**Hand-over note: 15 t floor jack for commercial-vehicle workshops**

I visited a group of lorry and bus workshops. They need a wheeled, hand-pumped hydraulic floor jack that one fitter can roll under an axle. We expect to sell 1,000 a year at a middle price. Cost counts, but a jack that fails costs them more.

**Lifting**
- Rated load 15 t. Saddle top at 240 mm or less when down, 600 mm or more when up.
- The saddle stays level within 2° under a centred load and can be turned square to the axle.
- Fitters place it badly, so the full load may sit up to 80 mm off the saddle's middle, in any direction. The jack must not tip or take a permanent set.
- It also carries a static test load of 1.5 times the rating, centred, without permanent set.

**Getting under the vehicle**
- It must reach axles 1 m in from the bumper, at any saddle height.
- With the saddle down, everything ahead of the handle passes under a 380 mm bumper.
- Overall width is at most 800 mm, for their storage bays.

**Working it**
- At most 400 N at the handle with the rated load.
- At most 80 handle strokes from bottom to top without a load.
- There is often a wall behind the fitter, so he must be able to bring the saddle up to the axle with the handle left upright.
- The handle stays where it is put, upright and at working angles.

**Safety**
- The rated load never comes down faster than 0.15 m/s, however the control is handled.
- It refuses to pump up a load more than 30% over the rating.

**Surroundings**
Concrete floors, wet and gritty yards, road salt, spilt oil.

**Mass**
Their present jacks weigh 165 kg and ride on a van's tail-lift. They want no more than that. Where strength and weight conflict, strength wins.

---

## Three load cases

- 147 kN in the middle of the saddle.
- 147 kN placed 80 mm off, which adds 11.8 kNm of tilt or roll.
- 221 kN, static and centred.

## 360 mm of lift from a 240 mm gap

A 460 mm arm turns on a shaft 284 mm above the floor, from 21° below horizontal to 41° above. It lifts 460 × (sin 21° + sin 41°) = 467 mm and takes the saddle from 216 to 683 mm. A nearly horizontal ram pushes a crosshead 200 mm from the shaft, on the arm's underside.

| Choice | Alternative | Why it loses |
|---|---|---|
| Arm and lying ram | Upright ram under the saddle | Even two stages of 180 mm leave 60 mm for base, guides and saddle |
| Ram pushes below the shaft | Ram pulls above it | It would lie about 468 mm up, over the 380 limit, and the rod takes area: 67 MPa instead of 48 |
| Two pump plungers | One plunger | Sized for 80 strokes it needs 453 mm², or about 740 N at the handle |
| Casters on outriggers | Casters under the 264 mm frame | At ±100 mm, trailing inward, they leave the base 86 mm to each side of the raised saddle; with the load 80 mm off, a floor slope of 1° tips it |

## Ram, cylinder and a rocking power unit

The ram works hardest at the bottom: 147 kN × 429 / 184 mm = 343 kN. A 95 mm bore makes that 48.4 MPa; I allow 51 with friction. The cylinder is 121 mm outside. At 55 MPa its bore sees √3 × 55 × 121² / (121² − 95²) = 248 MPa, against 355 for S355.

The crosshead moves on an arc, so the whole power unit rocks about 3° on two trunnions. A fixed cylinder would need a connecting link, which leans as the crosshead rises and falls and so presses the ram sideways on its guide. PTFE-lined bushes, 75 × 30 mm, bear 343 / 2 / (75 × 30) = 76 MPa at crosshead and trunnions.

## A level saddle under a badly placed load

Two 460 mm links make a parallelogram with the arm. A centred load stands over the bracket's pin and leaves them idle. At both ends of travel, links and arm lie 70 mm apart, so a load 80 mm ahead or behind puts 147 × 80 / (2 × 70) = 84 kN in each link. They are 20 × 45 mm. Euler's load is 294 kN, but that is close to yield, so I estimate that a real link buckles at about 165 kN.

A load to one side twists the arm. Its two 15 mm cheeks are therefore closed by a deck above and a belly plate below, which make a box. The bracket's pin runs in solid bronze bushes, because a side load presses on their edges.

## One plunger to approach, one to lift

Both plungers stroke 40 mm. The 14 and 22 mm plungers together give 21.4 cm³ a stroke, so the ram's 1,449 cm³ takes 68 strokes. At about 4.7 MPa a sprung poppet spills the large plunger's oil, and the small one lifts alone, in 235 strokes.

The two plungers then resist with 9.6 kN at 40 mm from the hinge. At grips 1,245 mm out that is 309 N; I estimate 340 N with friction.

A pedal works the large plunger by itself while the handle stays upright. A sprung rod locks the handle in notches at 0, 30 and 60°, and a torsion spring, together with the plungers' springs, carries its weight and raises it gently when it is let go unlocked.

## Coming down, and saying no

A knob on the handle turns a needle with a 30° cone on a 5 mm seat. A bought valve in the cylinder's foot closes to a 1.5 mm orifice above 10 l/min. That passes 0.62 × 1.77 mm² × √(2 × 48.4 MPa / 870 kg/m³) = 0.37 l/s, so the ram moves at 52 mm/s and the saddle at 2.33 times that, 0.12 m/s. If the knob is let go the load keeps sinking, so a spring must turn the needle shut; its torque is to be worked out against friction and the oil's 1.5 × 48.4 MPa × 19.6 mm² = 1,420 N under the test load, and stiffens the knob.

The overload poppet has a 3.2 mm seat and a 443 N spring, and opens at 55 MPa. At the top of the lift the piston stops on the tank nut, which then bears 391 kN; hence its 46 mm end wall.

## Standing on a narrow nose

The front wheels run inside the frame, their middles 157 mm apart. The casters stand at ±285 mm. With both trailing inward, the base still reaches 112 mm to each side of the saddle's middle with the arm level, where the saddle is furthest forward, and 132 mm with it raised. If a load 80 mm to one side of the raised saddle lifts one caster, the other bears 147 × 238 / 947 = 37 kN, or 3,770 kg. That is over its 3,500, so stronger casters are needed.

## Materials and processes at 1,000 a year

This volume pays for jigs and casting patterns, but not for press tools.

| Pieces | Material | Process | What it asks |
|---|---|---|---|
| Side plates, arm, links, bracket | S355, 5 to 20 mm | Laser, press brake, MIG in jigs, powder coat | Generous bends, room for the torch, masked bores |
| Main and nose bosses, hub, frame studs | S355 | Sawn or turned; bosses bored after welding | Stock in the bores |
| Outriggers, saddle, pump base | Cast steel | Sand cast, machined | Draft, flat parting, 2.5 mm stock |
| Front wheels, yoke | Ductile iron | Sand cast, machined | The same |
| Tank nut | 42CrMo4, quenched and tempered | Sand cast, machined | Risers on the heavy wall |
| Shafts, pins, crosshead, ram | 42CrMo4 | Turned; ram ground and chromed | Reliefs, chamfers |
| Cylinder | S355 | Turned, bore ground | Lead-in for the seal |
| Plungers, roller | 16MnCr5 | Turned, case-hardened, ground | Grinding stock |
| Cover | DC01, 1.5 mm | Laser, press brake | Holes clear of bends |
| Grips, knob | NBR, PA6-GF30 | Moulded | Draft, even walls |

Bought: casters (the model's, rated 3,500 kg, are too weak), bushes, universal joint, lowering valve, balls, seals, plugs, circlips and fasteners.

## Order of assembly

1. Weld, bore and coat the frame sides, arm and bracket; press in the bushes.
2. Fit valves, needle, barrels and plungers to the pump base, then cylinder, ram, tank shell and tank nut. Add yoke, pedal and handle spring. Fill and bleed.
3. Join crosshead, bracket, power unit and links to the arm.
4. Set shafts, wheels, tie bars and arm on one side plate, close with the second, tighten the nuts.
5. Add return springs, casters and handle. Set the overload valve against a test load, then fit the cover.

## Check against the brief

| Target | Verdict |
|---|---|
| Lift 15 t | Not shown: 48.4 MPa needed before friction, 55 available; friction is to be measured under load |
| Saddle ≤ 240, ≥ 600 mm | Met: 216 and 683 |
| Level within 2° | Met: the play in the joints lets it rock by about 1.4° in all |
| Saddle turns | Met: it swivels on a spigot |
| 80 mm off centre, no tipping | Met: the base reaches 110 mm or more in every direction |
| 80 mm off centre, no set | Missed locally, see below |
| 1.5 × static, no set | Missed locally, see below |
| Reach 1 m | Met: at least 1,100 mm from saddle to handle |
| Under 380 mm | Met: 335 over the arm's grease nipple |
| Width ≤ 800 mm | Met: about 710 with casters turned out |
| One fitter rolls it | Not shown: the push for 259 kg on gritty concrete has yet to be measured |
| Handle ≤ 400 N | Met: about 340, friction to be tested |
| ≤ 80 strokes | Met: 68 |
| Approach with handle upright | Met: pedal, 95 strokes for the full lift |
| Handle stays put | Met in the notches at 0, 30 and 60°; missed between them, where it rises when let go and needs a friction brake |
| ≤ 0.15 m/s | Met by calculation: 0.12; to be tested |
| Refuses 30% over | Met: opens at 122% at most, less with friction |
| Wet, salt, grit | Missed: plungers, roller and its pin, release needle, return and lock springs are bare steel, which salt rusts, and the pump barrels lack wipers. They need plating and wipers, then to be tested |
| Mass ≤ 165 kg | Missed: about 259 kg |
| Middle price | Not costed: parts and work at 1,000 a year must be priced before release |

The mass is the price of thick sections and a wide base. Can the buyer's tail-lifts take these 94 kg more, and what the strengthening below adds, or would he pay for stronger, thinner steel? That saves only part of them: a third off the two side plates, 62 kg together, is 21 kg. Under 221 kN I expect small places to yield, such as the edges of pin seats, the cheeks' waists and the ends of weld seams, with a set of about 0.01 mm. With the rated load off centre, the roots of the link studs yield too, the bracket's sharp ones most; so do nearby weld toes, the loaded cheek's waist and nose, the outriggers' skin and the tie bars' necks. Proof tests should look there first.

These places need rounder edges and roots, smoother weld ends and toes, and stronger steel or sections, worked out until neither load leaves a set. That adds mass.

## Yielding studs and an open needle

The model that follows still lacks all these changes. The needle's spring, the strengthening, stronger casters, the handle's brake and the plating and wipers hold up its release, as do the costing and the tests named above; the mass waits for the buyer's answer.

design.py (build123d, millimetres) builds the pieces and their assembly, and ends with product, the parts list, where each made piece names the folder of its shop programs. Its other words: bodies: what moves as one, the first standing still; joins: how the copies of a body hold; joints: a tree, each at 0 in the pose drawn; after: joints that move first; holds_by: the pair that keeps a setting, or hand, or load; stops: copies that meet at the end of a range; loops: pins that close a linkage; followers: pushed along until they touch; rolls: how it runs on the floor; springs: their two ends; order: each copy with the way it comes from, and how far; show: about six seconds of the product at work; along: threaded on before the wire is fixed; carries: the load of its use; yearly: how many are made in a year; spec: the ratings, loads, sizes and flows of such a product; turn: leaves its place by turning; unit: two parts of one bought reducer or screw. Part 1 of 3:

FILE: design.py
"""Long-chassis hydraulic floor jack, 15 t. y runs from the front axle to the handle."""
from math import acos, asin, atan2, cos, degrees, dist, hypot, pi, radians, sin, sqrt, tan

from build123d import *


def polar(centre, radius, angle):
    return centre[0] + radius * cos(radians(angle)), centre[1] + radius * sin(radians(angle))


PLAY, FIT, REAM = 0.4, 0.1, 0.2  # off the shaft: in a cut hole, in a machined bore; what a reamer takes
DRILL_CONE = tan(radians(31)) / 2  # height of a drill's point for each mm of its diameter

# Frame; places are (y, z)
PLATE, INNER, FRAME_END, NOSE_R, HUMP_R = 12, 120, 1490, 50, 36
OUTER = INNER + PLATE
WHEEL_D, WHEEL_X, WHEEL_W, WHEEL_BOSS = 125, 42, 73, 4.5
WHEEL_HOLLOW = (72, 102, 24)  # two diameters and the depth, on each side
AXLE, AXLE_D, AXLE_SEAT, AXLE_THREAD, AXLE_END = (0, WHEEL_D / 2), 42, 32, (30, 3.5), 180
PIVOT, SHAFT_D, SHAFT_SEAT, SHAFT_THREAD, SHAFT_END = (585, 284), 52, 42, (36, 4), 178
TIES, TIE_D, TIE_THREAD, TIE_END = [(890, 48), (1130, 208), (860, 208)], 28, (20, 2.5), 157
SPACER_D, SPACER_WALL, LOCK_WASHER, WASHER_20 = 51, 4, 6, 4
BOSS_R, BOSS_TOE, BOSS_T = (35, 55, 30), (-75, -30), 10  # doubles the side plate from the arm shaft and the link's stud to the flange
FLANGE_AT, FLANGE_SLOPE, FLANGE_W, FLANGE_T = (520, 266), 19, 50, 10
FLANGE_L, FLANGE_R, FLANGE_BEND, FLANGE_TIP = 412, 25, 40, 32
COVER_AT, COVER_SLOPE, COVER_L, COVER_T, COVER_SKIRT, COVER_R = (745, 293), 6, 633, 1.5, 26, 2
COVER_HALF, COVER_LIFT = OUTER + 0.3, 1.5
COVER_SCREWS, COVER_SCREW_DROP = (60, 570), 15
CASTER_X, CASTER_Y, CASTER_D, CASTER_TRAIL, CASTER_TURNS = 285, 947, 90, 25, (15, -6)
RIGGER_TOP, RIGGER_END, RIGGER_HALF, RIGGER_WALL = 142, 354, (99, 56), 12
RIGGER_SKIRT, RIGGER_BOSS, RIGGER_ROUND = (80, 23), 5, 5
RIGGER_KNEE, RIGGER_NOSE, RIGGER_CORNER = (18, 76), 24, 25  # past the tie bar's nut the skirts thicken, and run round into the solid end

# Lift arm, links and saddle
ARM_L, ARM_DROOP, LIFT = 460, 21, 62
CRANK_R, CRANK_LEAD = 200, 23
NOSE = polar(PIVOT, ARM_L, 180 + ARM_DROOP)
CRANK = polar(PIVOT, CRANK_R, 270 + CRANK_LEAD)
CHEEK_T, CHEEK_X, HUB_D, HUB_HALF, NIPPLE_ANGLE = 15, 50.5, 80, INNER - BOSS_T - 0.5, 10
DECK_T, DECK_HALF, DECK_L, DECK_SLOPE, NIPPLE_HOLE = 5, 99, 324, 23, 16
DECK_WRAP, DECK_TAIL, TAIL_HALF = 82, 100, 75  # the deck straps the hub to the cheeks: it goes round it and down their backs
BELLY_T, BELLY_L, BELLY_R, BELLY_BEND, BELLY_VENT = 6, 350, 14, 148, (30, 8)  # it closes the arm to a box, which a load on a side lug twists
BELLY_W, BELLY_LIP = 2 * CHEEK_X, (HUB_D - BELLY_R + (BELLY_R + BELLY_T) * cos(radians(BELLY_BEND))) / sin(radians(BELLY_BEND))
LINK_T, LINK_W, LINK_EYE, LINK_OFFSET = 20, 45, 30, (-14, -80)  # for the rated load on one lug of the saddle
LINK_X = INNER - BOSS_T - 0.5 - LINK_T
STUD_D, STUD_SEAT, STUD_COLLAR = 35, 40, 50
REAR_STUD_D, REAR_BODY, REAR_PROUD, REAR_ROOT, REAR_BEVEL, REAR_EYE = 50, 70, 6, 4, 5, 38  # the frame's stud and the link's eye on it
LINK_REAR = (PIVOT[0] + LINK_OFFSET[0], PIVOT[1] + LINK_OFFSET[1])
LINK_FRONT = (NOSE[0] + LINK_OFFSET[0], NOSE[1] + LINK_OFFSET[1])
BRACKET_X, BRACKET_T, BRACKET_RISE, BRACKET_FRONT, BRACKET_DROP, PIN_D = 66.5, 20, 49, 85, 46, 40
BRACKET_HALF = BRACKET_X + BRACKET_T
FRONT_T, FRONT_R, FRONT_BEND, FRONT_LIP = 6, 14, 60, 36  # the front turns under, to brace the studs
FRONT_L = BRACKET_RISE + BRACKET_DROP - round((FRONT_R + FRONT_T) * tan(radians(FRONT_BEND / 2)))
TOP_T, SADDLE_W, SADDLE_CUT, SADDLE_T, SADDLE_LUG, SADDLE_TURN, SPIGOT_D = 20, 190, 39, 21, 7, -6, 36
SADDLE_Z, SPIGOT_L = NOSE[1] + BRACKET_RISE + TOP_T, TOP_T + 1.2
CLIPS = {35: (33, 1.5), 40: (37.5, 1.75), 50: (47, 2)}  # DIN 471: groove diameter and thickness
MAIN_BUSH, NOSE_BUSH = (80, 75, 30), (44, PIN_D, 40)  # wrapped ISO 3547, and solid ISO 4379: outside, bore, length
MAIN_BOSS, NOSE_BOSS = (101.6, 12.5, MAIN_BUSH[2]), (57, 8, NOSE_BUSH[2])  # their seats, of tube: outside, wall, length
CRANK_X = CHEEK_X + (CHEEK_T + MAIN_BOSS[2]) / 2  # the outer end of the crosshead's boss, which is centred on the cheek
GREASE_AT, GREASE_ANGLE = 30, 60  # a nipple on the unloaded side of each nose boss, which faces the rear when the arm is up

# Power unit, measured from the trunnions' axis
TRUNNION_X = OUTER + (MAIN_BOSS[2] - PLATE) / 2  # the outer end of its boss, which is centred on the side plate
TRUNNION, TRUNNION_D, TRUNNION_END, BEAM_D, BEAM_HALF = (1327, CRANK[1]), MAIN_BUSH[1], TRUNNION_X + 2, 88, TRUNNION_X - MAIN_BOSS[2] - 0.5
STROKE = dist(TRUNNION, polar(PIVOT, CRANK_R, 270 + CRANK_LEAD - LIFT)) - dist(TRUNNION, CRANK)
BORE, CYLINDER_D, RAM_D, PISTON_L, FOOT_T, FOOT_PLUG, FOOT_STUD = 95, 121, 50, 75, 16, 14, 40
FOOT_THREAD, PISTON_THREAD, NUT_THREAD, RAM_SPIGOT = (36, 2), (16, 2), (115, 2), 8
BRAKE_THREAD, BRAKE_L, BRAKE_ORIFICE = (14, 1.5), 16, 1.5  # the valve in the foot that keeps the rated load under 0.15 m/s
TANK_D, TANK_BORE, TANK_SEAT, TANK_SPIGOT, TANK_GROOVE, FILL_AT, FILL_D = 165, 159, 161, 14, (156.2, 4), 100, 12
BASE_FACE, BASE_END, BASE_HALF, BASE_BOTTOM, BASE_DECK, BASE_STEP, PAD_FROM = -45, 170, 60, -80, 42, 96, 52
STOCK = 2.5  # left on castings for machining
FOOT_Y, FOOT_HOLE, TANK_PLUG = BASE_FACE - TANK_SPIGOT, FOOT_STUD + 7, TANK_SEAT - 0.3
PISTON_Y = FOOT_Y - FOOT_T - FOOT_PLUG
NUT_Y = PISTON_Y - PISTON_L - round(STROKE, 1)
NUT_SKIRT, NUT_SKIRT_D, NUT_WALL, NUT_SPIGOT, NUT_PINS, NUT_PIN_D = 50, 148, 46, 18, 62, 10
NUT_PILOT, NUT_PILOT_D, NUT_RELIEF, NUT_ROOT, VENT_D, VENT_R, VENT_Z = 12, 118, 10, 5, 6, 48, 12
GLAND_BUSH, GLAND_RING, WIPER = (55, RAM_D, 25), 31, (58, 38, 5)  # the wiper's groove: diameter, start, width
CYLINDER_L = round(FOOT_Y - FOOT_T - NUT_Y - NUT_RELIEF)
TANK_L = BASE_FACE - NUT_Y + NUT_SPIGOT + TANK_SPIGOT
CYLINDER_THREAD = NUT_SKIRT - NUT_PILOT - NUT_RELIEF - 2
HEAD_D, HEAD_HALF, HEAD_FLAT, RAM_TIP, RAM_PIN = MAIN_BUSH[1], CRANK_X + 1, 29, (26, 24), (8, 12)
RAM_L = TRUNNION[0] + PISTON_Y - PISTON_L + RAM_SPIGOT - CRANK[0] - HEAD_FLAT
SPRING_X, SPRING_NECK = 90, 20
HINGE, SWING, ROLLER_ARM, ROLLER_D, ROLLER_W = (105, 75), 60, 40, 26, 10
ROLLER = polar((0, 0), ROLLER_ARM, SWING / 2)
PUMP_Y, PUMP_STROKE = HINGE[0] + 38, 2 * ROLLER[1]
PUMPS = {"Small": dict(x=-38, bore=14, thread=24, seat=3.2, backup=1.4), "Large": dict(x=22, bore=22, thread=30, seat=11, backup=0)}
PLUNGER_TOP, PLUNGER_HEAD, PLUNGER_L, PLUNGER_PLAY = HINGE[1] + ROLLER[1] - ROLLER_D / 2, 6, 79, 0.04
BARREL_AF, BARREL_SEAT, BARREL_HEX, BARREL_SHANK, BARREL_SEAL, WELL, PUMP_SPARE = 36, 2, 6, 16, 16, 47, 3
BARREL_TOP = PLUNGER_TOP - PLUNGER_HEAD - PUMP_STROKE - PUMP_SPARE
PLUNGER_SPRING = PLUNGER_TOP - PLUNGER_HEAD - BARREL_SEAT - BARREL_HEX
PORT_R, PUMP_LEVEL, RELIEF_Y, RELIEF_TOP, RELIEF_BORE, RELIEF_SPRING = 70, -25, 88, -35.5, 14.5, 22
RELIEF_THREAD, RELIEF_PORT, SETTING_L = (16, 1.5), -47, 8
VALVE_PLUG, GALLERY_PLUG = (18, 1.5, 12, 23, 4), (10, 1, 8, 14, 3)  # DIN 908: thread, pitch, length, collar and its height; the washer is one pitch thick
PLUG_Z, PLUG_Y = BASE_DECK - 2, BASE_END - STOCK  # the machined faces that they seal on
VALVE_Y = HINGE[0] - HINGE[1] * tan(radians(SWING / 2))
OUTLET = (14, 16.5, 11.5, -10)  # ball, its chamber as drilled, its seat, the chamber's floor
INLET = (10, OUTLET[2] - REAM, 7, -35)
VALVE_FACE, VALVE_BORE, VALVE_FLOOR, VALVE_SEAT, VALVE_END, NEEDLE_RING = 44, 10, 90, 5, 103, 71  # down the needle from the hinge
DRAIN_Y = 71
NEEDLE_THREAD, NEEDLE_TURNS, NEEDLE_SQUARE, NEEDLE_TOP, JOINT_HALF = (14, 1), 2, 10, 13, 24  # the square fits a joint DIN 808, 20 x 48, bore V10
JOINT_D, JOINT_BORE, JOINT_HUB = 20, 10, 11
NEEDLE_SHOULDER, NEEDLE_RUN = JOINT_HALF + NEEDLE_TURNS * NEEDLE_THREAD[1], (VALVE_FACE - 4, VALVE_FACE + 15)
EAR_BOLTS, HINGE_D, HINGE_SEAT = [(84, 8), (110, -55)], 16, 20

# Yoke, pedal and handle; heights are measured from the hinge
YOKE_HALF, WINDOW_HALF, WINDOW_TOP, YOKE_TOP, YOKE_BOSS = 33, 24, 74, 86, 17
SOCKET_D, SOCKET_TOP, SOCKET_FLOOR, SOCKET_BORE, SOCKET_BOLT, SOCKET_PAD = 58, 172, 92, 43, 127, 34
ROLLER_LUG, ROLLER_PIN, ROLLER_SEAT, ROLLER_BORE = 57, (12, 32), 11.97, 12.05  # on a dowel ISO 8734
TAB_Z, TAB_HALF, LOCK_X, LOCK_R, NOTCH_DEPTH, LOCK_LIFT = (50, 70), 14, -66, 48, 6, 19
TAB_END = 86
COIL_WIRE, COIL_R, COIL_PITCH, COIL_BEND, COIL_PRELOAD, ARBOR = 7.5, 37, 7.7, 14, 6, (60.3, 2.9, 44)  # the handle's spring and its tube
HORN, OVERRUN = 20, 1.5  # the handle's stops lie so many degrees past its outer notches
PEDAL_X, PEDAL_T, PEDAL_L, PEDAL_RISE, PEDAL_PAD = 17.2, 6, 248, 50, (80, 24, 42)
TUBE_D, TUBE_WALL, TUBE_TOP, BAR_Z, BAR_D, BAR_SPAN = 42.4, 2.6, 1310, 1245, 18, (16, 155)
GRIP_L, GRIP_END, GRIP_BORE, ROD_D, BUSH_RIM, BUSH_RECESS = 112, 4, BAR_D - 1, 12, 3, (24, 12)
TUBE_FOOT = SOCKET_FLOOR + BUSH_RIM
ROD_AF, ROD_BORE, ROD_FOOT, ROD_PIN = 10, 11.6, TUBE_FOOT - 12.5, SOCKET_FLOOR + BUSH_RECESS[1] - 2.5  # the hexagon release rod
STUB_D, STUB_HEAD, STUB_AF, STUB_SOCKET = 18, 22, ROD_AF + 0.2, 14  # it plugs into a stub that stays in the yoke
KNOB_D, KNOB_HUB, KNOB_T, KNOB_SKIN, KNOB_PIN, JOINT_PIN = 72, 11, 18, 3, 6, 18
KNOB_Z, KNOB_BORE = TUBE_TOP + BUSH_RIM, 22
GATE_Z, GATE_H, GATE_HALF, GATE_BACK, GATE_T, GUIDE_Z, GUIDE_T = 939, 58, 17, 19, 4, 855, 4
LEVER_Z, LEVER_D, LEVER_L, COLLAR = 963, 9, 95, 12
LEVER_SHANK, LEVER_CLIP = 8, ROD_D + 0.2  # kept by an E-clip DIN 6799 7
LOCK_TIP, LOCK_TOP = LOCK_R - NOTCH_DEPTH + 0.5, LEVER_Z + 12
LOCK_SPRING = GATE_Z - GUIDE_Z - GUIDE_T - COLLAR


def half(*points):
    """Half section of a round piece about z, from (diameter, z) corners."""
    return Face(Wire.make_polygon([(d / 2, 0, z) for d, z in points]))


def both_ends(*points):
    """Half section of a solid shaft with like ends, from the corners of one end."""
    end = [*points, (0, points[-1][1])]
    return half(*[(d, -z) for d, z in reversed(end)], *end)


def groove(d, root, start, width):
    return [(d, start), (root, start), (root, start + width), (d, start + width)]


def threaded_end(d, pitch, start, end):
    """A relief of two pitches, the thread and its chamfer."""
    root = round(d - 1.5 * pitch, 1)
    return [(root, start), (root, start + 2 * pitch), (d, start + 2 * pitch), (d, end - (d - root) / 2), (root, end)]


def drilled(at, along, d, depth):
    """What a twist drill takes out."""
    tool = Solid.revolve(half((0, -1), (d, -1), (d, depth), (0, depth + d * DRILL_CONE)), 360, Axis.Z)
    return tool.moved(Plane(at, z_dir=along).location)


def tangents(a, ra, b, rb):
    """The two points where the line to the left of a-b touches circles about a and b."""
    way = (Vector(b) - Vector(a)).normalized()
    lean = (ra - rb) / dist(a, b)
    out = way * lean + Vector(-way.Y, way.X) * sqrt(1 - lean**2)
    return [(c[0] + r * out.X, c[1] + r * out.Y) for c, r in ((a, ra), (b, rb))]


def belt(*circles):
    """Outline round circles (centre, radius) that are listed clockwise."""
    with BuildSketch(mode=Mode.PRIVATE) as outline:
        Polygon(*[p for a, b in zip(circles, circles[1:] + circles[:1]) for p in tangents(*a, *b)][::-1], align=None)
        for centre, radius in circles:
            with Locations(centre):
                Circle(radius)
    return outline.sketch


def cut_holes(*holes):
    for centre, d in holes:
        with Locations(centre):
            Circle(d / 2, mode=Mode.SUBTRACT)


def corners(sketch, *points):
    return [sketch.vertices().sort_by_distance(p)[0] for p in points]


ON_END = (Align.CENTER, Align.CENTER, Align.MIN)

# ---------------------------------------------------------------- frame

STUD_HOLE, REAR_HOLE = (d - FIT + PLAY for d in (STUD_D, REAR_STUD_D))
COVER_HOLES = [polar(polar(COVER_AT, s, -COVER_SLOPE), COVER_SCREW_DROP - COVER_LIFT, 270 - COVER_SLOPE) for s in COVER_SCREWS]


def make_side_plate():
    top = (FRAME_END, COVER_AT[1] - (FRAME_END - COVER_AT[0]) * tan(radians(COVER_SLOPE)))
    sole, dip = AXLE[1] - NOSE_R, polar(COVER_AT, 10, 180 - COVER_SLOPE)
    heel = [(1400, 19), (FRAME_END, 150)]
    with BuildPart() as plate:
        with BuildSketch() as outline:
            Polygon((0, sole), (TIES[0][0], sole), *heel, top, dip, tangents(PIVOT, HUMP_R, dip, 0)[0],
                    *tangents(AXLE, NOSE_R, PIVOT, HUMP_R)[::-1], align=None)
            fillet(corners(outline, top, *heel), 15)
            for centre, radius in ((AXLE, NOSE_R), (PIVOT, HUMP_R)):
                with Locations(centre):
                    Circle(radius)
            cut_holes((AXLE, AXLE_SEAT), (PIVOT, SHAFT_SEAT), (LINK_REAR, REAR_BODY), (TRUNNION, MAIN_BOSS[0] + PLAY),
                      *[(p, TIE_THREAD[0] + 0.5) for p in TIES], *[(p, 6) for p in COVER_HOLES])
        extrude(amount=PLATE)
    return plate.part


def flange_tip():
    with BuildSketch(mode=Mode.PRIVATE) as tip:
        with BuildLine():
            sides = Polyline((FLANGE_TIP - 14, -FLANGE_W / 2), (0, -FLANGE_W / 2), (0, FLANGE_W / 2), (FLANGE_TIP - 14, FLANGE_W / 2))
            ThreePointArc(sides @ 0, (FLANGE_TIP, 0), sides @ 1)
        make_face()
    return tip.sketch


def make_flange():
    with BuildPart() as flange:
        Box(FLANGE_L, FLANGE_W, FLANGE_T, align=(Align.MIN, Align.CENTER, Align.MIN))
        revolve(flange.faces().sort_by(Axis.X)[-1], Axis((FLANGE_L, 0, -FLANGE_R), (0, 1, 0)), FLANGE_BEND)
        with BuildSketch(Pos(FLANGE_L, 0, -FLANGE_R) * Rot(0, FLANGE_BEND, 0) * Pos(0, 0, FLANGE_R)):
            add(flange_tip())
        extrude(amount=FLANGE_T)
    return flange.part


def outrigger_casting():
    """x runs out from the side plate; z = 0 is the parting, just under the top's rounded edge."""
    reach, (root, tip), stem = RIGGER_END - OUTER, RIGGER_HALF, CASTER_X - OUTER
    deep, shallow = (s - RIGGER_ROUND for s in RIGGER_SKIRT)
    with BuildPart() as casting:
        with BuildSketch(mode=Mode.PRIVATE) as plan:
            Polygon((-STOCK, -root), (reach, -tip), (reach, tip), (-STOCK, root), align=None)
            fillet(plan.vertices().group_by(Axis.X)[-1], 22)
        extrude(plan.sketch, RIGGER_ROUND, taper=1.5)
        fillet(casting.edges().group_by(Axis.Z)[-1].sort_by(Axis.X)[1:], RIGGER_ROUND - 1)
        extrude(plan.sketch, -deep, taper=1)
        with BuildSketch(Plane.XY.offset(RIGGER_ROUND - RIGGER_WALL)) as hollow:  # hollow underside
            side = [(-20, root - 10), RIGGER_KNEE, (stem - 45, RIGGER_NOSE)]
            Polygon(*[(x, -y) for x, y in side], *side[::-1], align=None)
            fillet(hollow.vertices().sort_by(Axis.X)[2:], RIGGER_CORNER)
        extrude(amount=-deep, taper=-2, mode=Mode.SUBTRACT)
        fillet(casting.faces().filter_by_position(Axis.Z, RIGGER_ROUND - RIGGER_WALL - 0.1, RIGGER_ROUND - RIGGER_WALL + 0.1).edges().sort_by(Axis.X)[1:], 4)
        with BuildSketch(Plane.XZ) as sweep:
            Polygon((-20, -deep - 1), (reach + 1, -deep - 1), (reach + 1, -shallow), (stem - 35, -shallow), (55, -42), (12, -deep), (-20, -deep), align=None)
            fillet(corners(sweep, (stem - 35, -shallow), (55, -42)), 80)
        extrude(amount=root + 1, both=True, mode=Mode.SUBTRACT)
        with Locations((stem, 0, RIGGER_ROUND)):
            Cone(24, 21, RIGGER_BOSS, align=ON_END)
        fillet(casting.edges(Select.LAST).filter_by(GeomType.CIRCLE).sort_by(Axis.Z)[0], 3)
        with Locations((stem, 0, -shallow)):
            Cone(62, 52, 20, align=(Align.CENTER, Align.CENTER, Align.MAX), mode=Mode.SUBTRACT)
    return casting.part


def make_outrigger():
    with BuildPart() as outrigger:
        add(outrigger_casting())
        split(bisect_by=Plane.YZ)
        with Locations((CASTER_X - OUTER, 0, 0)):
            Hole(10.25)
    return outrigger.part


def stud_end(size, start):
    """The journal of a link that begins at start, and the groove of its circlip."""
    d, clip, (root, thick) = size - FIT, start + LINK_T + 1, CLIPS[size]
    end = clip + 3 * thick + 1
    return [*groove(d, root, clip, thick + 0.1), (d, end - 1), (d - 2, end), (0, end)]


BRACKET_COLLAR = LINK_X - BRACKET_HALF - 0.5


def make_frame_stud():
    """z = 0 is the side plate's outer face. Its body is welded there with a fillet, and to the doubler in its bevel, flush."""
    body, shoulder = REAR_BODY - PLAY, PLATE + BOSS_T - REAR_ROOT
    with BuildPart() as stud:
        revolve(half((0, -REAR_PROUD), (body - 2, -REAR_PROUD), (body, 1 - REAR_PROUD), (body, shoulder - REAR_BEVEL), (body - 2 * REAR_BEVEL, shoulder),
                     (REAR_STUD_D - FIT, shoulder), *stud_end(REAR_STUD_D, PLATE + BOSS_T)))
        fillet(stud.edges().filter_by_position(Axis.Z, shoulder - 0.1, shoulder + 0.1).sort_by(SortBy.LENGTH)[0], REAR_ROOT)
    return stud.part


def make_bracket_stud():
    """Its bevelled shank is welded into the cheek, whose outer face is z = 0."""
    d = STUD_SEAT - PLAY
    with BuildPart() as stud:
        revolve(half((0, -BRACKET_T), (d - 10, -BRACKET_T), (d, 6 - BRACKET_T), (d, 0), (STUD_COLLAR, 0), (STUD_COLLAR, BRACKET_COLLAR),
                     (STUD_D - FIT, BRACKET_COLLAR), *stud_end(STUD_D, BRACKET_COLLAR)))
    return stud.part

def make_cross_shaft(d, shoulder, seat, thread, end):
    with BuildPart() as shaft:
        revolve(both_ends((d, shoulder - 0.5), (d - 1, shoulder), (seat, shoulder), (seat, OUTER - 1.5), (thread[0], OUTER - 0.5),
                          *threaded_end(*thread, OUTER, end)[3:]))
    return shaft.part


def make_front_axle():
    return make_cross_shaft(AXLE_D - FIT, INNER, AXLE_SEAT - PLAY, AXLE_THREAD, AXLE_END)


def make_arm_shaft():
    return make_cross_shaft(SHAFT_D - PLAY, INNER - BOSS_T, SHAFT_SEAT - PLAY, SHAFT_THREAD, SHAFT_END)

def make_tie_bar():
    with BuildPart() as bar:
        revolve(both_ends(*groove(TIE_D, SPRING_NECK, SPRING_X - 4, 8), (TIE_D, INNER), (TIE_THREAD[0], INNER), *threaded_end(*TIE_THREAD, INNER, TIE_END)[3:]))
    return bar.part


def make_ring(outside, bore, length):
    with BuildPart() as ring:
        Cylinder(outside / 2, length, align=ON_END)
        Hole(bore / 2)
    return ring.part


def make_pivot_boss():
    with BuildPart() as boss:
        with BuildSketch():
            add(belt(*zip(((0, 0), LINK_OFFSET, BOSS_TOE), BOSS_R)))
            cut_holes(((0, 0), SHAFT_SEAT), (LINK_OFFSET, REAR_BODY))
        extrude(amount=BOSS_T)
    return boss.part


def make_main_boss():
    """One is welded into each side plate for the trunnion, and one into each cheek of the arm for the crosshead."""
    return make_ring(MAIN_BOSS[0], *MAIN_BUSH[::2])


def make_axle_spacer():
    return make_ring(SPACER_D, SPACER_D - 2 * SPACER_WALL, 2 * WHEEL_X - 1)


def wheel_hollows():
    (hub, rim, depth), side = WHEEL_HOLLOW, WHEEL_W / 2
    with BuildPart(mode=Mode.PRIVATE) as hollows:
        revolve(half((hub, side - depth), (rim, side - depth), (rim + 3, side + 10), (hub - 3, side + 10)))
        fillet(hollows.edges().group_by(Axis.Z)[0], 4)
        mirror(about=Plane.XY)
    return hollows.part


def make_front_wheel():
    side, band, rim, end = WHEEL_W / 2, 11, WHEEL_D - 11, WHEEL_W / 2 + WHEEL_BOSS
    with BuildPart() as wheel:
        revolve(half((AXLE_D, 1 - side), (AXLE_D + 2, -side), (rim - 4, -side), (rim, 2 - side), (WHEEL_D, -band), (WHEEL_D, band),
                     (rim, side - 2), (rim - 4, side), (80, side), (80, end), (AXLE_D + 2, end), (AXLE_D, end - 1)))
        add(wheel_hollows(), mode=Mode.SUBTRACT)
    return wheel.part


def make_cover():
    """x runs to the rear; z = 0 is the underside of its top."""
    with BuildPart() as cover:
        with BuildSketch(Plane.YZ):
            for grow, mode in ((COVER_T, Mode.ADD), (0, Mode.SUBTRACT)):
                with Locations((0, -COVER_SKIRT)):
                    RectangleRounded(2 * (COVER_HALF + grow), 2 * (COVER_SKIRT + grow), COVER_R + grow, mode=mode)
            split(bisect_by=Plane.XZ.offset(COVER_SKIRT), keep=Keep.BOTTOM)
        extrude(amount=COVER_L)
        with Locations(Plane.XZ), Locations(*[(s, -COVER_SCREW_DROP) for s in COVER_SCREWS]):
            Hole(3.5)
    return cover.part


# ---------------------------------------------------------------- arm and saddle

DECK_ROOT, TAIL_ROOT = (polar(PIVOT, HUB_D / 2, 90 + DECK_SLOPE - turn) for turn in (0, DECK_WRAP))
DECK_FRONT = polar(DECK_ROOT, DECK_L, 180 + DECK_SLOPE)


def make_arm_cheek():
    nose_r, lug_r, belly, waist = 42, 69, (265, 25), (265, NOSE[1] + BRACKET_RISE - 5)
    shoulder, notch = polar(DECK_FRONT, 30, DECK_SLOPE), polar(DECK_ROOT, 24, 180 + DECK_SLOPE)
    horn, back = (polar(TAIL_ROOT, s, DECK_SLOPE - DECK_WRAP) for s in (24, DECK_TAIL + 10))
    with BuildPart() as cheek:
        with BuildSketch() as outline:
            Polygon(tangents(belly, 0, NOSE, nose_r)[1], belly, tangents(CRANK, lug_r, belly, 0)[0], tangents(back, 0, CRANK, lug_r)[1], back, horn,
                    polar(horn, HUB_D / 2, 270 + DECK_SLOPE - DECK_WRAP), polar(notch, HUB_D / 2, 270 + DECK_SLOPE), notch, shoulder, waist, tangents(NOSE, nose_r, waist, 0)[0], align=None)
            fillet(corners(outline, belly, waist), 70)
            for centre, radius in ((NOSE, nose_r), (CRANK, lug_r)):
                with Locations(centre):
                    Circle(radius)
            cut_holes((NOSE, NOSE_BOSS[0] + PLAY), (CRANK, MAIN_BOSS[0] + PLAY), (PIVOT, HUB_D + 0.2))
            add(belt(((528, 149), 47), ((380, 116), 17)), mode=Mode.SUBTRACT)
        extrude(amount=CHEEK_T)
    return cheek.part


def make_nose_boss():
    with BuildPart() as boss:
        add(make_ring(NOSE_BOSS[0], *NOSE_BUSH[::2]))
        add(drilled((0, NOSE_BOSS[0] / 2, GREASE_AT), (0, -1, 0), 6, NOSE_BOSS[0] / 2), mode=Mode.SUBTRACT)
    return boss.part


def deck_turn(angle):
    """On the deck's underside, so far round the hub."""
    return Pos(DECK_L, 0, -HUB_D / 2) * Rot(0, angle, 0) * Pos(0, 0, HUB_D / 2)


NIPPLE_PLACE = Plane(deck_turn(DECK_SLOPE + NIPPLE_ANGLE)).offset(DECK_T)


def make_arm_deck():
    with BuildPart() as deck:
        Box(DECK_L, 2 * DECK_HALF, DECK_T, align=(Align.MIN, Align.CENTER, Align.MIN))
        revolve(deck.faces().sort_by(Axis.X)[-1], Axis((DECK_L, 0, -HUB_D / 2), (0, 1, 0)), DECK_WRAP)
        with Locations(deck_turn(DECK_WRAP)):
            Box(DECK_TAIL, 2 * TAIL_HALF, DECK_T, align=(Align.MIN, Align.CENTER, Align.MIN))
        with Locations(NIPPLE_PLACE):
            Hole(NIPPLE_HOLE / 2, 2 * DECK_T)
    return deck.part


def make_arm_belly():
    """x runs forward from the hub's underside; the lip turns back up to the deck."""
    with BuildPart() as belly:
        Box(BELLY_L, BELLY_W, BELLY_T, align=(Align.MIN, Align.CENTER, Align.MIN))
        with Locations((BELLY_VENT[0], 0, BELLY_T)):
            Hole(BELLY_VENT[1] / 2)
        revolve(belly.faces().sort_by(Axis.X)[-1], Axis((BELLY_L, 0, -BELLY_R), (0, 1, 0)), BELLY_BEND)
        with Locations(Pos(BELLY_L, 0, -BELLY_R) * Rot(0, BELLY_BEND, 0) * Pos(0, 0, BELLY_R)):
            Box(BELLY_LIP, BELLY_W, BELLY_T, align=(Align.MIN, Align.CENTER, Align.MIN))
    return belly.part


def make_arm_hub():
    with BuildPart() as hub:
        revolve(half((SHAFT_D, 1 - HUB_HALF), (SHAFT_D + 2, -HUB_HALF), (HUB_D - 2, -HUB_HALF), (HUB_D, 1 - HUB_HALF),
                     (HUB_D, HUB_HALF - 1), (HUB_D - 2, HUB_HALF), (SHAFT_D + 2, HUB_HALF), (SHAFT_D, HUB_HALF - 1)))
        add(drilled((0, HUB_D / 2, 0), (0, -1, 0), 6, HUB_D / 2), mode=Mode.SUBTRACT)
    return hub.part


def make_link():
    with BuildPart() as link:
        with BuildSketch() as outline:
            Rectangle(ARM_L, LINK_W, align=(Align.MIN, Align.CENTER))
            Circle(LINK_EYE)
            with Locations((ARM_L, 0)):
                Circle(REAR_EYE)
            fillet([v for v in outline.vertices() if abs(abs(v.Y) - LINK_W / 2) < 0.01], 20)
            cut_holes(((0, 0), STUD_HOLE), ((ARM_L, 0), REAR_HOLE))
        extrude(amount=LINK_T)
    return link.part


def saddle_plan():
    with BuildSketch(mode=Mode.PRIVATE) as plan:
        Rectangle(SADDLE_W, SADDLE_W)
        chamfer(plan.vertices(), SADDLE_CUT)
        fillet(plan.vertices(), 15)
    return plan.sketch


def make_bracket_top():
    with BuildPart() as top:
        extrude(saddle_plan(), TOP_T)
        Hole(SPIGOT_D / 2)
    return top.part


def make_bracket_cheek():
    low, rear = (LINK_OFFSET[0] + 45, LINK_OFFSET[1] - LINK_EYE), (75, BRACKET_RISE - 20)
    chin = (LINK_OFFSET[0] - 26, low[1])
    with BuildPart() as cheek:
        with BuildSketch() as outline:
            Polygon((-BRACKET_FRONT, BRACKET_RISE), (-BRACKET_FRONT, -BRACKET_DROP), chin, low, rear, (rear[0], BRACKET_RISE), align=None)
            fillet(corners(outline, chin, low, rear), 25)
            cut_holes(((0, 0), PIN_D - FIT + PLAY), (LINK_OFFSET, STUD_SEAT))
        extrude(amount=BRACKET_T)
    return cheek.part


def make_bracket_front():
    with BuildPart() as front:
        Box(FRONT_L, 2 * BRACKET_X, FRONT_T, align=(Align.MIN, Align.CENTER, Align.MIN))
        revolve(front.faces().sort_by(Axis.X)[-1], Axis((FRONT_L, 0, -FRONT_R), (0, 1, 0)), FRONT_BEND)
        with Locations(Pos(FRONT_L, 0, -FRONT_R) * Rot(0, FRONT_BEND, 0) * Pos(0, 0, FRONT_R)):
            Box(FRONT_LIP, 2 * BRACKET_X, FRONT_T, align=(Align.MIN, Align.CENTER, Align.MIN))
    return front.part


def make_bracket_pin():
    d, (root, thick) = PIN_D - FIT, CLIPS[PIN_D]
    with BuildPart() as pin:
        revolve(both_ends(*groove(d, root, BRACKET_HALF + 0.5, thick + 0.1), (d, BRACKET_HALF + 7), (d - 2, BRACKET_HALF + 8)))
    return pin.part


def saddle_casting():
    with BuildPart() as casting:
        extrude(saddle_plan(), SADDLE_T + SADDLE_LUG, taper=2)
        with Locations((0, 0, SADDLE_T)):  # a dish and two diagonal channels leave four lugs
            Cone(77, 81, SADDLE_LUG + 1, align=ON_END, mode=Mode.SUBTRACT)
        for turn in (45, -45):
            with BuildSketch(Plane.XZ.rotated((0, 0, turn))):
                Polygon((-27, SADDLE_T), (27, SADDLE_T), (32, SADDLE_T + SADDLE_LUG + 1), (-32, SADDLE_T + SADDLE_LUG + 1), align=None)
            extrude(amount=SADDLE_W, both=True, mode=Mode.SUBTRACT)
        with BuildSketch(Plane.XY.offset(SADDLE_T)) as hollows:  # they leave a cross of ribs
            with PolarLocations(0, 4):
                Polygon((14, 0), (63, -49), (63, 49), align=None)
            fillet(hollows.vertices(), 6)
        extrude(amount=-4, taper=25, mode=Mode.SUBTRACT)
        fillet(casting.edges().filter_by_position(Axis.Z, SADDLE_T - 4.1, SADDLE_T - 3.9), 2.5)
        extrude(saddle_plan(), -STOCK, taper=2)
        with BuildSketch():
            Circle(SPIGOT_D / 2 + STOCK + 1)
        extrude(amount=-SPIGOT_L - STOCK, taper=2)
    return casting.part


def make_saddle():
    with BuildPart() as saddle:
        add(saddle_casting())
        split(bisect_by=Plane.XY)
        Cylinder((SPIGOT_D - PLAY) / 2, SPIGOT_L, align=(Align.CENTER, Align.CENTER, Align.MAX))
        add(drilled((0, 0, -SPIGOT_L), (0, 0, 1), 12, 25), mode=Mode.SUBTRACT)
    return saddle.part


# ---------------------------------------------------------------- power unit

def make_crosshead():
    with BuildPart() as head:
        revolve(both_ends((HEAD_D - FIT, HEAD_HALF - 1), (HEAD_D - FIT - 2, HEAD_HALF), (26, HEAD_HALF),
                          *groove(26, SPRING_NECK, SPRING_X - 4, 8), (26, SPRING_X + 7), (24, SPRING_X + 8)))
        with Locations(Plane.XZ.offset(-HEAD_FLAT)):
            Box(HEAD_D, RAM_D + 2, 20, align=(Align.CENTER, Align.CENTER, Align.MAX), mode=Mode.SUBTRACT)
            Cylinder(RAM_TIP[0] / 2, RAM_TIP[1] + 1, align=ON_END, mode=Mode.SUBTRACT)
        with Locations(Plane((-HEAD_FLAT, HEAD_FLAT - RAM_PIN[1], 0), z_dir=(-1, 0, 0))):
            Cylinder(8, 15, align=ON_END, mode=Mode.SUBTRACT)
            Hole(RAM_PIN[0] / 2)
    return head.part


def make_ram():
    """z runs forward from the piston."""
    tip, end = RAM_TIP[0] - FIT, RAM_L + RAM_TIP[1]
    with BuildPart() as ram:
        revolve(half((0, -28), *[(d, -z) for d, z in threaded_end(*PISTON_THREAD, 0, 28)[::-1]], (RAM_D - 2, 0), (RAM_D - FIT, 2),
                     (RAM_D - FIT, RAM_L - 3), (RAM_D - 2, RAM_L), (tip, RAM_L), (tip, end - 1), (tip - 2, end), (0, end)))
        with Locations(Plane.XZ), Locations((0, RAM_L + RAM_PIN[1])):
            Hole(RAM_PIN[0] / 2)
    return ram.part


PISTON_LAND, PISTON_RING, PISTON_ROOT, CUP_L, BACKUP = (14, 46), 19, BORE - 15, 12, 1.5


def make_piston():
    """Its nose keeps the land clear of the foot's weld; its wide skirt meets the tank nut close to the thread, and centres on the ram."""
    d, (start, end), floor = BORE - FIT, PISTON_LAND, PISTON_L - RAM_SPIGOT
    with BuildPart() as piston:
        revolve(half((0, 0), (48, 0), (50, 1), (50, start), (d - 2, start), (d, start + 1), *groove(d, PISTON_ROOT, PISTON_RING - 0.5, 0.5 + CUP_L + BACKUP),
                     (d, end - 1), (d - 2, end), (d - 2, PISTON_L - 1), (d - 4, PISTON_L), (RAM_D, PISTON_L), (RAM_D, floor), (0, floor)))
        add(drilled((0, 0, floor), (0, 0, -1), PISTON_THREAD[0], 38), mode=Mode.SUBTRACT)
    return piston.part


def make_cylinder():
    """The rear end is bevelled through the wall, for a weld that the foot's plug backs. A pilot behind the thread centres the tank nut."""
    relief, pilot = CYLINDER_L - CYLINDER_THREAD - 2 * NUT_THREAD[1], CYLINDER_L + NUT_RELIEF - NUT_SKIRT - 2
    with BuildPart() as cylinder:
        revolve(half((BORE, 0), (BORE + 2, 0), (CYLINDER_D, 11.5), (CYLINDER_D, pilot), (NUT_PILOT_D - FIT, pilot), (NUT_PILOT_D - FIT, relief),
                     *threaded_end(*NUT_THREAD, relief, CYLINDER_L), (BORE + 3, CYLINDER_L), (BORE, CYLINDER_L - 4)))
    return cylinder.part


def make_cylinder_foot():
    top, seat = FOOT_T + FOOT_PLUG, BRAKE_L + 6 - FOOT_STUD
    with BuildPart() as foot:
        revolve(half((8, seat), (BRAKE_THREAD[0], seat), (BRAKE_THREAD[0], -FOOT_STUD), *[(d, -z) for d, z in threaded_end(*FOOT_THREAD, 0, FOOT_STUD)[::-1]],
                     (CYLINDER_D - 2, 0), (CYLINDER_D, 1), (CYLINDER_D, FOOT_T),
                     (BORE - FIT, FOOT_T), (BORE - FIT, top - 1), (BORE - FIT - 2, top), (25, top), (25, top - 2), (8, top - 2)))
    return foot.part


def make_tank_shell():
    """It holds 2.3 l, and is filled to 30 under its hole. It floods the rod side too, so a lift draws only the ram's 0.4 l from it."""
    with BuildPart() as shell:
        end = [(TANK_D, 0), (TANK_SEAT + 1.2, 0), (TANK_SEAT, 2), (TANK_SEAT, TANK_SPIGOT + 1), (TANK_BORE, TANK_SPIGOT + 2)]
        revolve(half(*end[::-1], *[(d, TANK_L - z) for d, z in end]))
        add(drilled((0, TANK_D / 2, FILL_AT), (0, -1, 0), FILL_D, 10), mode=Mode.SUBTRACT)
    return shell.part


def nut_vents():
    """They open the rod side to the tank, however the nut comes to stand: each is two holes that meet in the end wall."""
    return [hole for a in range(0, 360, 90) for hole in (
        passage((*polar((0, 0), NUT_SKIRT_D / 2, a), VENT_Z), (*polar((0, 0), -1, a), 0), VENT_D, NUT_SKIRT_D / 2 - VENT_R + 4),
        passage((*polar((0, 0), VENT_R, a), 0), (0, 0, 1), VENT_D - 1, VENT_Z))]


def make_tank_nut():
    """z = 0 is the face that stops the piston, which presses there with 391 kN when the overload valve opens."""
    d, (root, width), major, bore, (seat, _, bush) = TANK_PLUG, TANK_GROOVE, NUT_THREAD[0], RAM_D + 0.5, GLAND_BUSH
    (wiper, start, wide), pilot, rim = WIPER, NUT_PILOT - NUT_SKIRT, NUT_SPIGOT + TANK_SPIGOT
    with BuildPart() as nut:
        revolve(half((NUT_PILOT_D + 2, -NUT_SKIRT), (NUT_SKIRT_D - 2, -NUT_SKIRT), (NUT_SKIRT_D, 1 - NUT_SKIRT), (NUT_SKIRT_D, NUT_SPIGOT), (d - 2, NUT_SPIGOT), (d, NUT_SPIGOT + 2),
                     *groove(d, root, rim - (TANK_SPIGOT + width) / 2, width), (d, rim), (TANK_D, rim), (TANK_D, NUT_WALL - 1), (TANK_D - 2, NUT_WALL),
                     (RAM_D + 4, NUT_WALL), (RAM_D + 4, start + wide), (wiper, start + wide), (wiper, start), (bore, start),
                     *groove(bore, RAM_D + 6.6, GLAND_RING - 2.6, 5.2)[::-1], (bore, bush + 0.5), (seat, bush + 0.5), (seat, 0),
                     (major + 1, 0), (major + 1, -NUT_ROOT - 2), (major, -NUT_ROOT - 2.5), (major, pilot), (NUT_PILOT_D, pilot), (NUT_PILOT_D, 1 - NUT_SKIRT)))
        fillet(nut.edges().filter_by_position(Axis.Z, -0.1, 0.1).sort_by(SortBy.LENGTH)[-1], NUT_ROOT)
        with Locations((0, NUT_PINS), (0, -NUT_PINS)):  # for a pin spanner
            add(drilled((0, 0, NUT_WALL), (0, 0, -1), NUT_PIN_D, 10), mode=Mode.SUBTRACT)
        for hole in nut_vents():
            add(drilled(hole["at"], hole["along"], hole["d"], hole["depth"]), mode=Mode.SUBTRACT)
    return nut.part


VALVE = Pos(0, *HINGE) * Rot(180 - SWING / 2, 0, 0)  # z runs down the release needle
SEAT_FEED = (VALVE * Pos(0, 0, VALVE_END)).position


def passage(at, along, d, depth, tap=None, **more):
    """A drilled hole; tap is (diameter, pitch, depth)."""
    return dict(at=list(at), along=list(along), d=d, depth=depth, **more, **(dict(zip(("tap", "pitch", "tap_depth"), tap)) if tap else {}))


def stepped(at, along, tap, *steps):
    """A tapped hole that narrows; the steps are (diameter, depth from the mouth). The inner ones are seats and seal bores, and are reamed."""
    return [passage(at, along, *steps[0], tap),
            *[passage(Vector(at) + Vector(along) * start, along, round(d - REAM, 1), depth - start, ream=d) for (_, start), (d, depth) in zip(steps, steps[1:])]]


def slanted(start, end, d):
    along = (Vector(end) - Vector(start)).normalized()
    return passage(Vector(start) - along, along, d, round(dist(start, end)) + 1)

def base_passages():
    """The load stands under the needle's seat; its stem and seal are on the tank's side."""
    # the seats' edges are then coined with a ball
    mouth, down, floor = (VALVE * Pos(0, 0, VALVE_FACE)).position, Plane(VALVE).z_dir, FOOT_Y + FOOT_HOLE
    holes = [slanted((0, floor, -11), (0, SEAT_FEED.Y + 2, SEAT_FEED.Z), 9),  # from the cylinder
             passage((0, DRAIN_Y, BASE_BOTTOM), (0, 0, 1), 9, 36, (10, 1, 9.5)), passage((0, DRAIN_Y, BASE_BOTTOM + 36), (0, 0, 1), 7, -BASE_BOTTOM - 31),  # down from the needle
             slanted((0, FOOT_Y, -PORT_R), (0, DRAIN_Y, -54), 10.5),  # back to the tank
             *stepped(mouth, down, (*NEEDLE_THREAD, 18.5), (NEEDLE_THREAD[0] - NEEDLE_THREAD[1], 21.5), (VALVE_BORE, VALVE_FLOOR - VALVE_FACE), (VALVE_SEAT, VALVE_END - VALVE_FACE))]
    for pump in PUMPS.values():
        x = pump["x"]
        holes += [slanted((x, FOOT_Y, -round(sqrt(PORT_R**2 - x**2))), (x, RELIEF_Y - 2, RELIEF_PORT), 10.5),  # from the tank
                  slanted((round(0.25 * x), floor, 5), (x, VALVE_Y, 5), 9),  # to the cylinder
                  passage((x, PLUG_Y, PUMP_LEVEL), (0, -1, 0), 9, PLUG_Y - VALVE_Y, (*GALLERY_PLUG[:2], 9.5)),
                  *stepped((x, VALVE_Y, PLUG_Z), (0, 0, -1), (*VALVE_PLUG[:2], 14), (OUTLET[1], PLUG_Z - OUTLET[3]), (OUTLET[2], PLUG_Z - INLET[3]), (INLET[2], PLUG_Z - RELIEF_PORT + 2)),
                  *stepped((x, RELIEF_Y, BASE_BOTTOM), (0, 0, 1), (*RELIEF_THREAD, 25), (RELIEF_BORE, RELIEF_TOP - BASE_BOTTOM), (pump["seat"], PUMP_LEVEL - BASE_BOTTOM - 1))]
    return holes


def base_casting():
    """Parted at z = 0, through the trunnions."""
    # cast steel, as its walls are too heavy for iron
    wide, ends, front = BASE_HALF + STOCK + 0.5, TRUNNION_END + STOCK, FOOT_Y - STOCK - 0.5
    with BuildPart() as casting:
        for end, height in ((BASE_END, BASE_BOTTOM), (BASE_END, STOCK), (BASE_STEP, BASE_DECK + 20)):
            with BuildSketch() as plan:
                Polygon((-wide, -30), (wide, -30), (wide, end), (-wide, end), align=None)
                fillet(plan.vertices().group_by(Axis.Y)[-1], 3 if end == BASE_END else 8)
            extrude(amount=height, taper=1)
        split(bisect_by=Plane.XY.offset(BASE_DECK), keep=Keep.BOTTOM)
        split(bisect_by=Plane((0, BASE_END, -WELL - 3), z_dir=(0, 1, -2)), keep=Keep.BOTTOM)
        with Locations(VALVE * Pos(0, 0, VALVE_FACE)):  # the ramp that the needle enters
            Box(2 * wide + 2, 50, 30, align=(Align.CENTER, Align.CENTER, Align.MAX), mode=Mode.SUBTRACT)
        with Locations(Rot(0, 90, 0)):
            add(Solid.revolve(both_ends((BEAM_D + 8, BASE_HALF), (BEAM_D, BASE_HALF + 18), (BEAM_D, BEAM_HALF + STOCK - 0.3),
                                        (TRUNNION_D + 7, BEAM_HALF + STOCK), (TRUNNION_D + 6, ends + 1)), 360, Axis.Z))
        with Locations(Rot(90, 0, 0)):
            add(Solid.revolve(half((0, 20), (TANK_D + 2, 23), (TANK_D + 2, 1 - front), (0, 1 - front)), 360, Axis.Z))
        with BuildSketch(), Locations((0, front)):  # draft on the front and on the trunnions' ends
            Rectangle(2 * ends, 300, align=(Align.CENTER, Align.MIN))
        extrude(amount=100, both=True, taper=1, mode=Mode.INTERSECT)
    return casting.part


def make_pump_base():
    d, (root, width), far = TANK_PLUG, TANK_GROOVE, TRUNNION_END + 10
    with BuildPart() as base:
        add(base_casting())
        split(bisect_by=Plane.XZ.offset(-PLUG_Y))
        with Locations((0, BASE_STEP + 4, 0)):
            Box(200, 100, 10, align=(Align.CENTER, Align.MIN, Align.MIN), mode=Mode.SUBTRACT)
        front = half((180, -BASE_FACE), (d, -BASE_FACE), *groove(d, root, -BASE_FACE + (TANK_SPIGOT - width) / 2, width), (d, -FOOT_Y - 1), (d - 2, -FOOT_Y),
                     (44, -FOOT_Y), (44, -FOOT_Y - 2.3), (FOOT_THREAD[0], -FOOT_Y - 2.3), (FOOT_THREAD[0], -FOOT_Y - FOOT_HOLE), (0, -FOOT_Y - FOOT_HOLE), (0, 70), (180, 70))
        add(Solid.revolve(front, 360, Axis.Z), rotation=(90, 0, 0), mode=Mode.SUBTRACT)
        trunnion = half((100, BEAM_HALF), (TRUNNION_D - FIT, BEAM_HALF), (TRUNNION_D - FIT, TRUNNION_X), (TRUNNION_D - FIT - 4, TRUNNION_END), (0, TRUNNION_END), (0, far), (100, far))
        for side in (-1, 1):
            add(Solid.revolve(trunnion, 360, Axis.Z), rotation=(0, 90 * side, 0), mode=Mode.SUBTRACT)
            with Locations((side * (BASE_HALF + 5), PAD_FROM, 0)):
                Box(10, 200, 200, align=(Align.CENTER, Align.MIN, Align.CENTER), mode=Mode.SUBTRACT)
            for y, z in EAR_BOLTS:
                add(drilled((side * BASE_HALF, y, z), (-side, 0, 0), 12, 25), mode=Mode.SUBTRACT)
        for pump in PUMPS.values():
            with Locations((pump["x"], PUMP_Y, 0)):
                Hole(pump["thread"] / 2, BARREL_SHANK + 3)
                Hole(pump["thread"] / 2 - 0.75, WELL)
            with Locations((pump["x"], VALVE_Y, PLUG_Z)):
                Cylinder(VALVE_PLUG[3] / 2 + 1, 5, align=ON_END, mode=Mode.SUBTRACT)
        for hole in base_passages():
            add(drilled(hole["at"], hole["along"], hole["d"], hole["depth"]), mode=Mode.SUBTRACT)
            with Locations(Plane(hole["at"], z_dir=hole["along"]).offset(-1)):
                if "tap" in hole:
                    Cylinder(hole["tap"] / 2, hole["tap_depth"] + 1, align=ON_END, mode=Mode.SUBTRACT)
                if "ream" in hole:
                    Cylinder(hole["ream"] / 2, hole["depth"] + 0.5, align=ON_END, mode=Mode.SUBTRACT)
    return base.part


def make_barrel(bore, thread, backup, **_):
    """z = 0 is the face under its hexagon."""
    top, foot = BARREL_TOP - BARREL_SEAT, BARREL_SHANK + BARREL_SEAT
    with BuildPart() as barrel:
        revolve(half((bore, -foot), *[(d, -z) for d, z in threaded_end(thread, 1.5, 0, foot)[::-1]], (44, 0), (44, BARREL_HEX), (30, BARREL_HEX),
                     (30, top - 1), (28, top), (bore + 2, top), (bore, top - 1), *groove(bore, bore + 4.1, BARREL_SEAL - 1.6, 3.2 + backup)[::-1]))
        with BuildSketch():
            RegularPolygon(BARREL_AF / 2, 6, major_radius=False)
        extrude(amount=top, both=True, mode=Mode.INTERSECT)
    return barrel.part


def make_plunger(bore, **_):
    """z = 0 is the top of its head."""
    d, tip = bore - PLUNGER_PLAY, -PLUNGER_HEAD - PLUNGER_L
    with BuildPart() as plunger:
        revolve(half((0, tip), (d - 2, tip), (d, tip + 2.5), (d, -PLUNGER_HEAD - 0.8), (d + 1.6, -PLUNGER_HEAD), (38, -PLUNGER_HEAD), (38, -1), (36, 0), (0, 0)))
    return plunger.part


def make_small_barrel():
    return make_barrel(**PUMPS["Small"])


def make_large_barrel():
    return make_barrel(**PUMPS["Large"])


def make_small_plunger():
    return make_plunger(**PUMPS["Small"])


def make_large_plunger():
    return make_plunger(**PUMPS["Large"])


POPPET_D, POPPET_RIM = 12.5, 3


def make_poppet():
    """z = 0 is the face that its spring bears on."""
    with BuildPart() as poppet:
        revolve(half((0, -8), (6.5, -8), (7.5, -7.5), (7.5, 0), (POPPET_D, 0), (POPPET_D, POPPET_RIM), (1, POPPET_RIM + POPPET_D / 2 - 0.5), (0, POPPET_RIM + POPPET_D / 2 - 0.5)))
    return poppet.part


def make_release_needle():
    """Its cone of 30 degrees lies on the seat's edge."""
    seat, cone, d = VALVE_FLOOR + (VALVE_BORE - REAM - VALVE_SEAT) * DRILL_CONE, 1 / tan(radians(15)), VALVE_BORE - 0.05
    (start, end), major = NEEDLE_RUN, NEEDLE_THREAD[0]
    with BuildPart() as needle:
        revolve(half((0, NEEDLE_TOP), (11.5, NEEDLE_TOP), (12.5, NEEDLE_TOP + 0.5), (12.5, start - 1), (major, start), (major, end), (d, end + 2),
                     *groove(d, 7.6, NEEDLE_RING - 1, 2), (d, NEEDLE_RING + 4), (VALVE_SEAT + 3, NEEDLE_RING + 6),
                     (VALVE_SEAT + 3, seat - 1.5 * cone), (VALVE_SEAT - 1.5, seat + 0.75 * cone), (0, seat + 0.75 * cone)))
        with BuildSketch():
            Circle(major)
            Rectangle(NEEDLE_SQUARE - FIT, NEEDLE_SQUARE - FIT, mode=Mode.SUBTRACT)
        extrude(amount=NEEDLE_SHOULDER, mode=Mode.SUBTRACT)
    return needle.part


def ear_outline():
    """About the hinge."""
    upper, lower = [(y - HINGE[0], z - HINGE[1]) for y, z in EAR_BOLTS]
    with BuildSketch(mode=Mode.PRIVATE) as outline:
        add(belt(((0, 0), 32), (lower, 19), (upper, 19)))
        cut_holes((upper, 13), (lower, 13))
    return outline.sketch


def make_pivot_plate():
    with BuildPart() as plate:
        extrude(ear_outline(), PLATE)
        Hole(HINGE_SEAT / 2)
    return plate.part


def make_lock_plate():
    """Three notches for the lock rod, and a horn at each end that stops the yoke's tab."""
    with BuildPart() as plate:
        with BuildSketch():
            Circle(LOCK_R)
            Polygon((-HORN, 0), (0, 0), polar((0, 0), HORN, -SWING), polar(polar((0, 0), HORN, -SWING), 100, 90 - SWING), (-HORN, 100), align=None, mode=Mode.INTERSECT)
            for side, turn in ((-1, OVERRUN), (1, -SWING - OVERRUN)):
                with Locations(Rot(0, 0, turn) * Pos(side * (TAB_HALF + HORN / 2), -8)):
                    RectangleRounded(HORN, TAB_Z[1] + 6, 3, align=(Align.CENTER, Align.MIN))
            add(ear_outline())
            with PolarLocations(LOCK_R - NOTCH_DEPTH, 3, 90 - SWING, SWING, endpoint=True):
                Rectangle(10, ROD_D + 0.5, align=(Align.MIN, Align.CENTER), mode=Mode.SUBTRACT)
        extrude(amount=PLATE)
        Hole(HINGE_SEAT / 2)
    return plate.part


PIVOT_HEAD, PIVOT_PIN_L = (28, 5), BASE_HALF + PLATE - PEDAL_X + 4.7
PEDAL_CLIP = PEDAL_X - 0.2  # the face of the E-clip DIN 6799 12 that keeps the pedal


def make_pivot_pin():
    """z = 0 is the underside of its head; the seat is pressed into the plate."""
    d, seat, (head, high) = HINGE_D - FIT, HINGE_SEAT + 0.05, PIVOT_HEAD
    with BuildPart() as pin:
        revolve(half((0, -PIVOT_PIN_L), (d - 1, -PIVOT_PIN_L), (d, 0.5 - PIVOT_PIN_L), *groove(d, 12, PEDAL_CLIP - 1.35 - BASE_HALF - PLATE, 1.35),
                     (d, -PLATE), (seat - 1, -PLATE), (seat, 0.5 - PLATE), (seat, 0), (head, 0), (head, high - 1), (head - 2, high), (0, high)))
    return pin.part


# ---------------------------------------------------------------- yoke, pedal and handle

YOKE_END, ROLLER_X = BASE_HALF - 0.5, PUMPS["Small"]["x"]
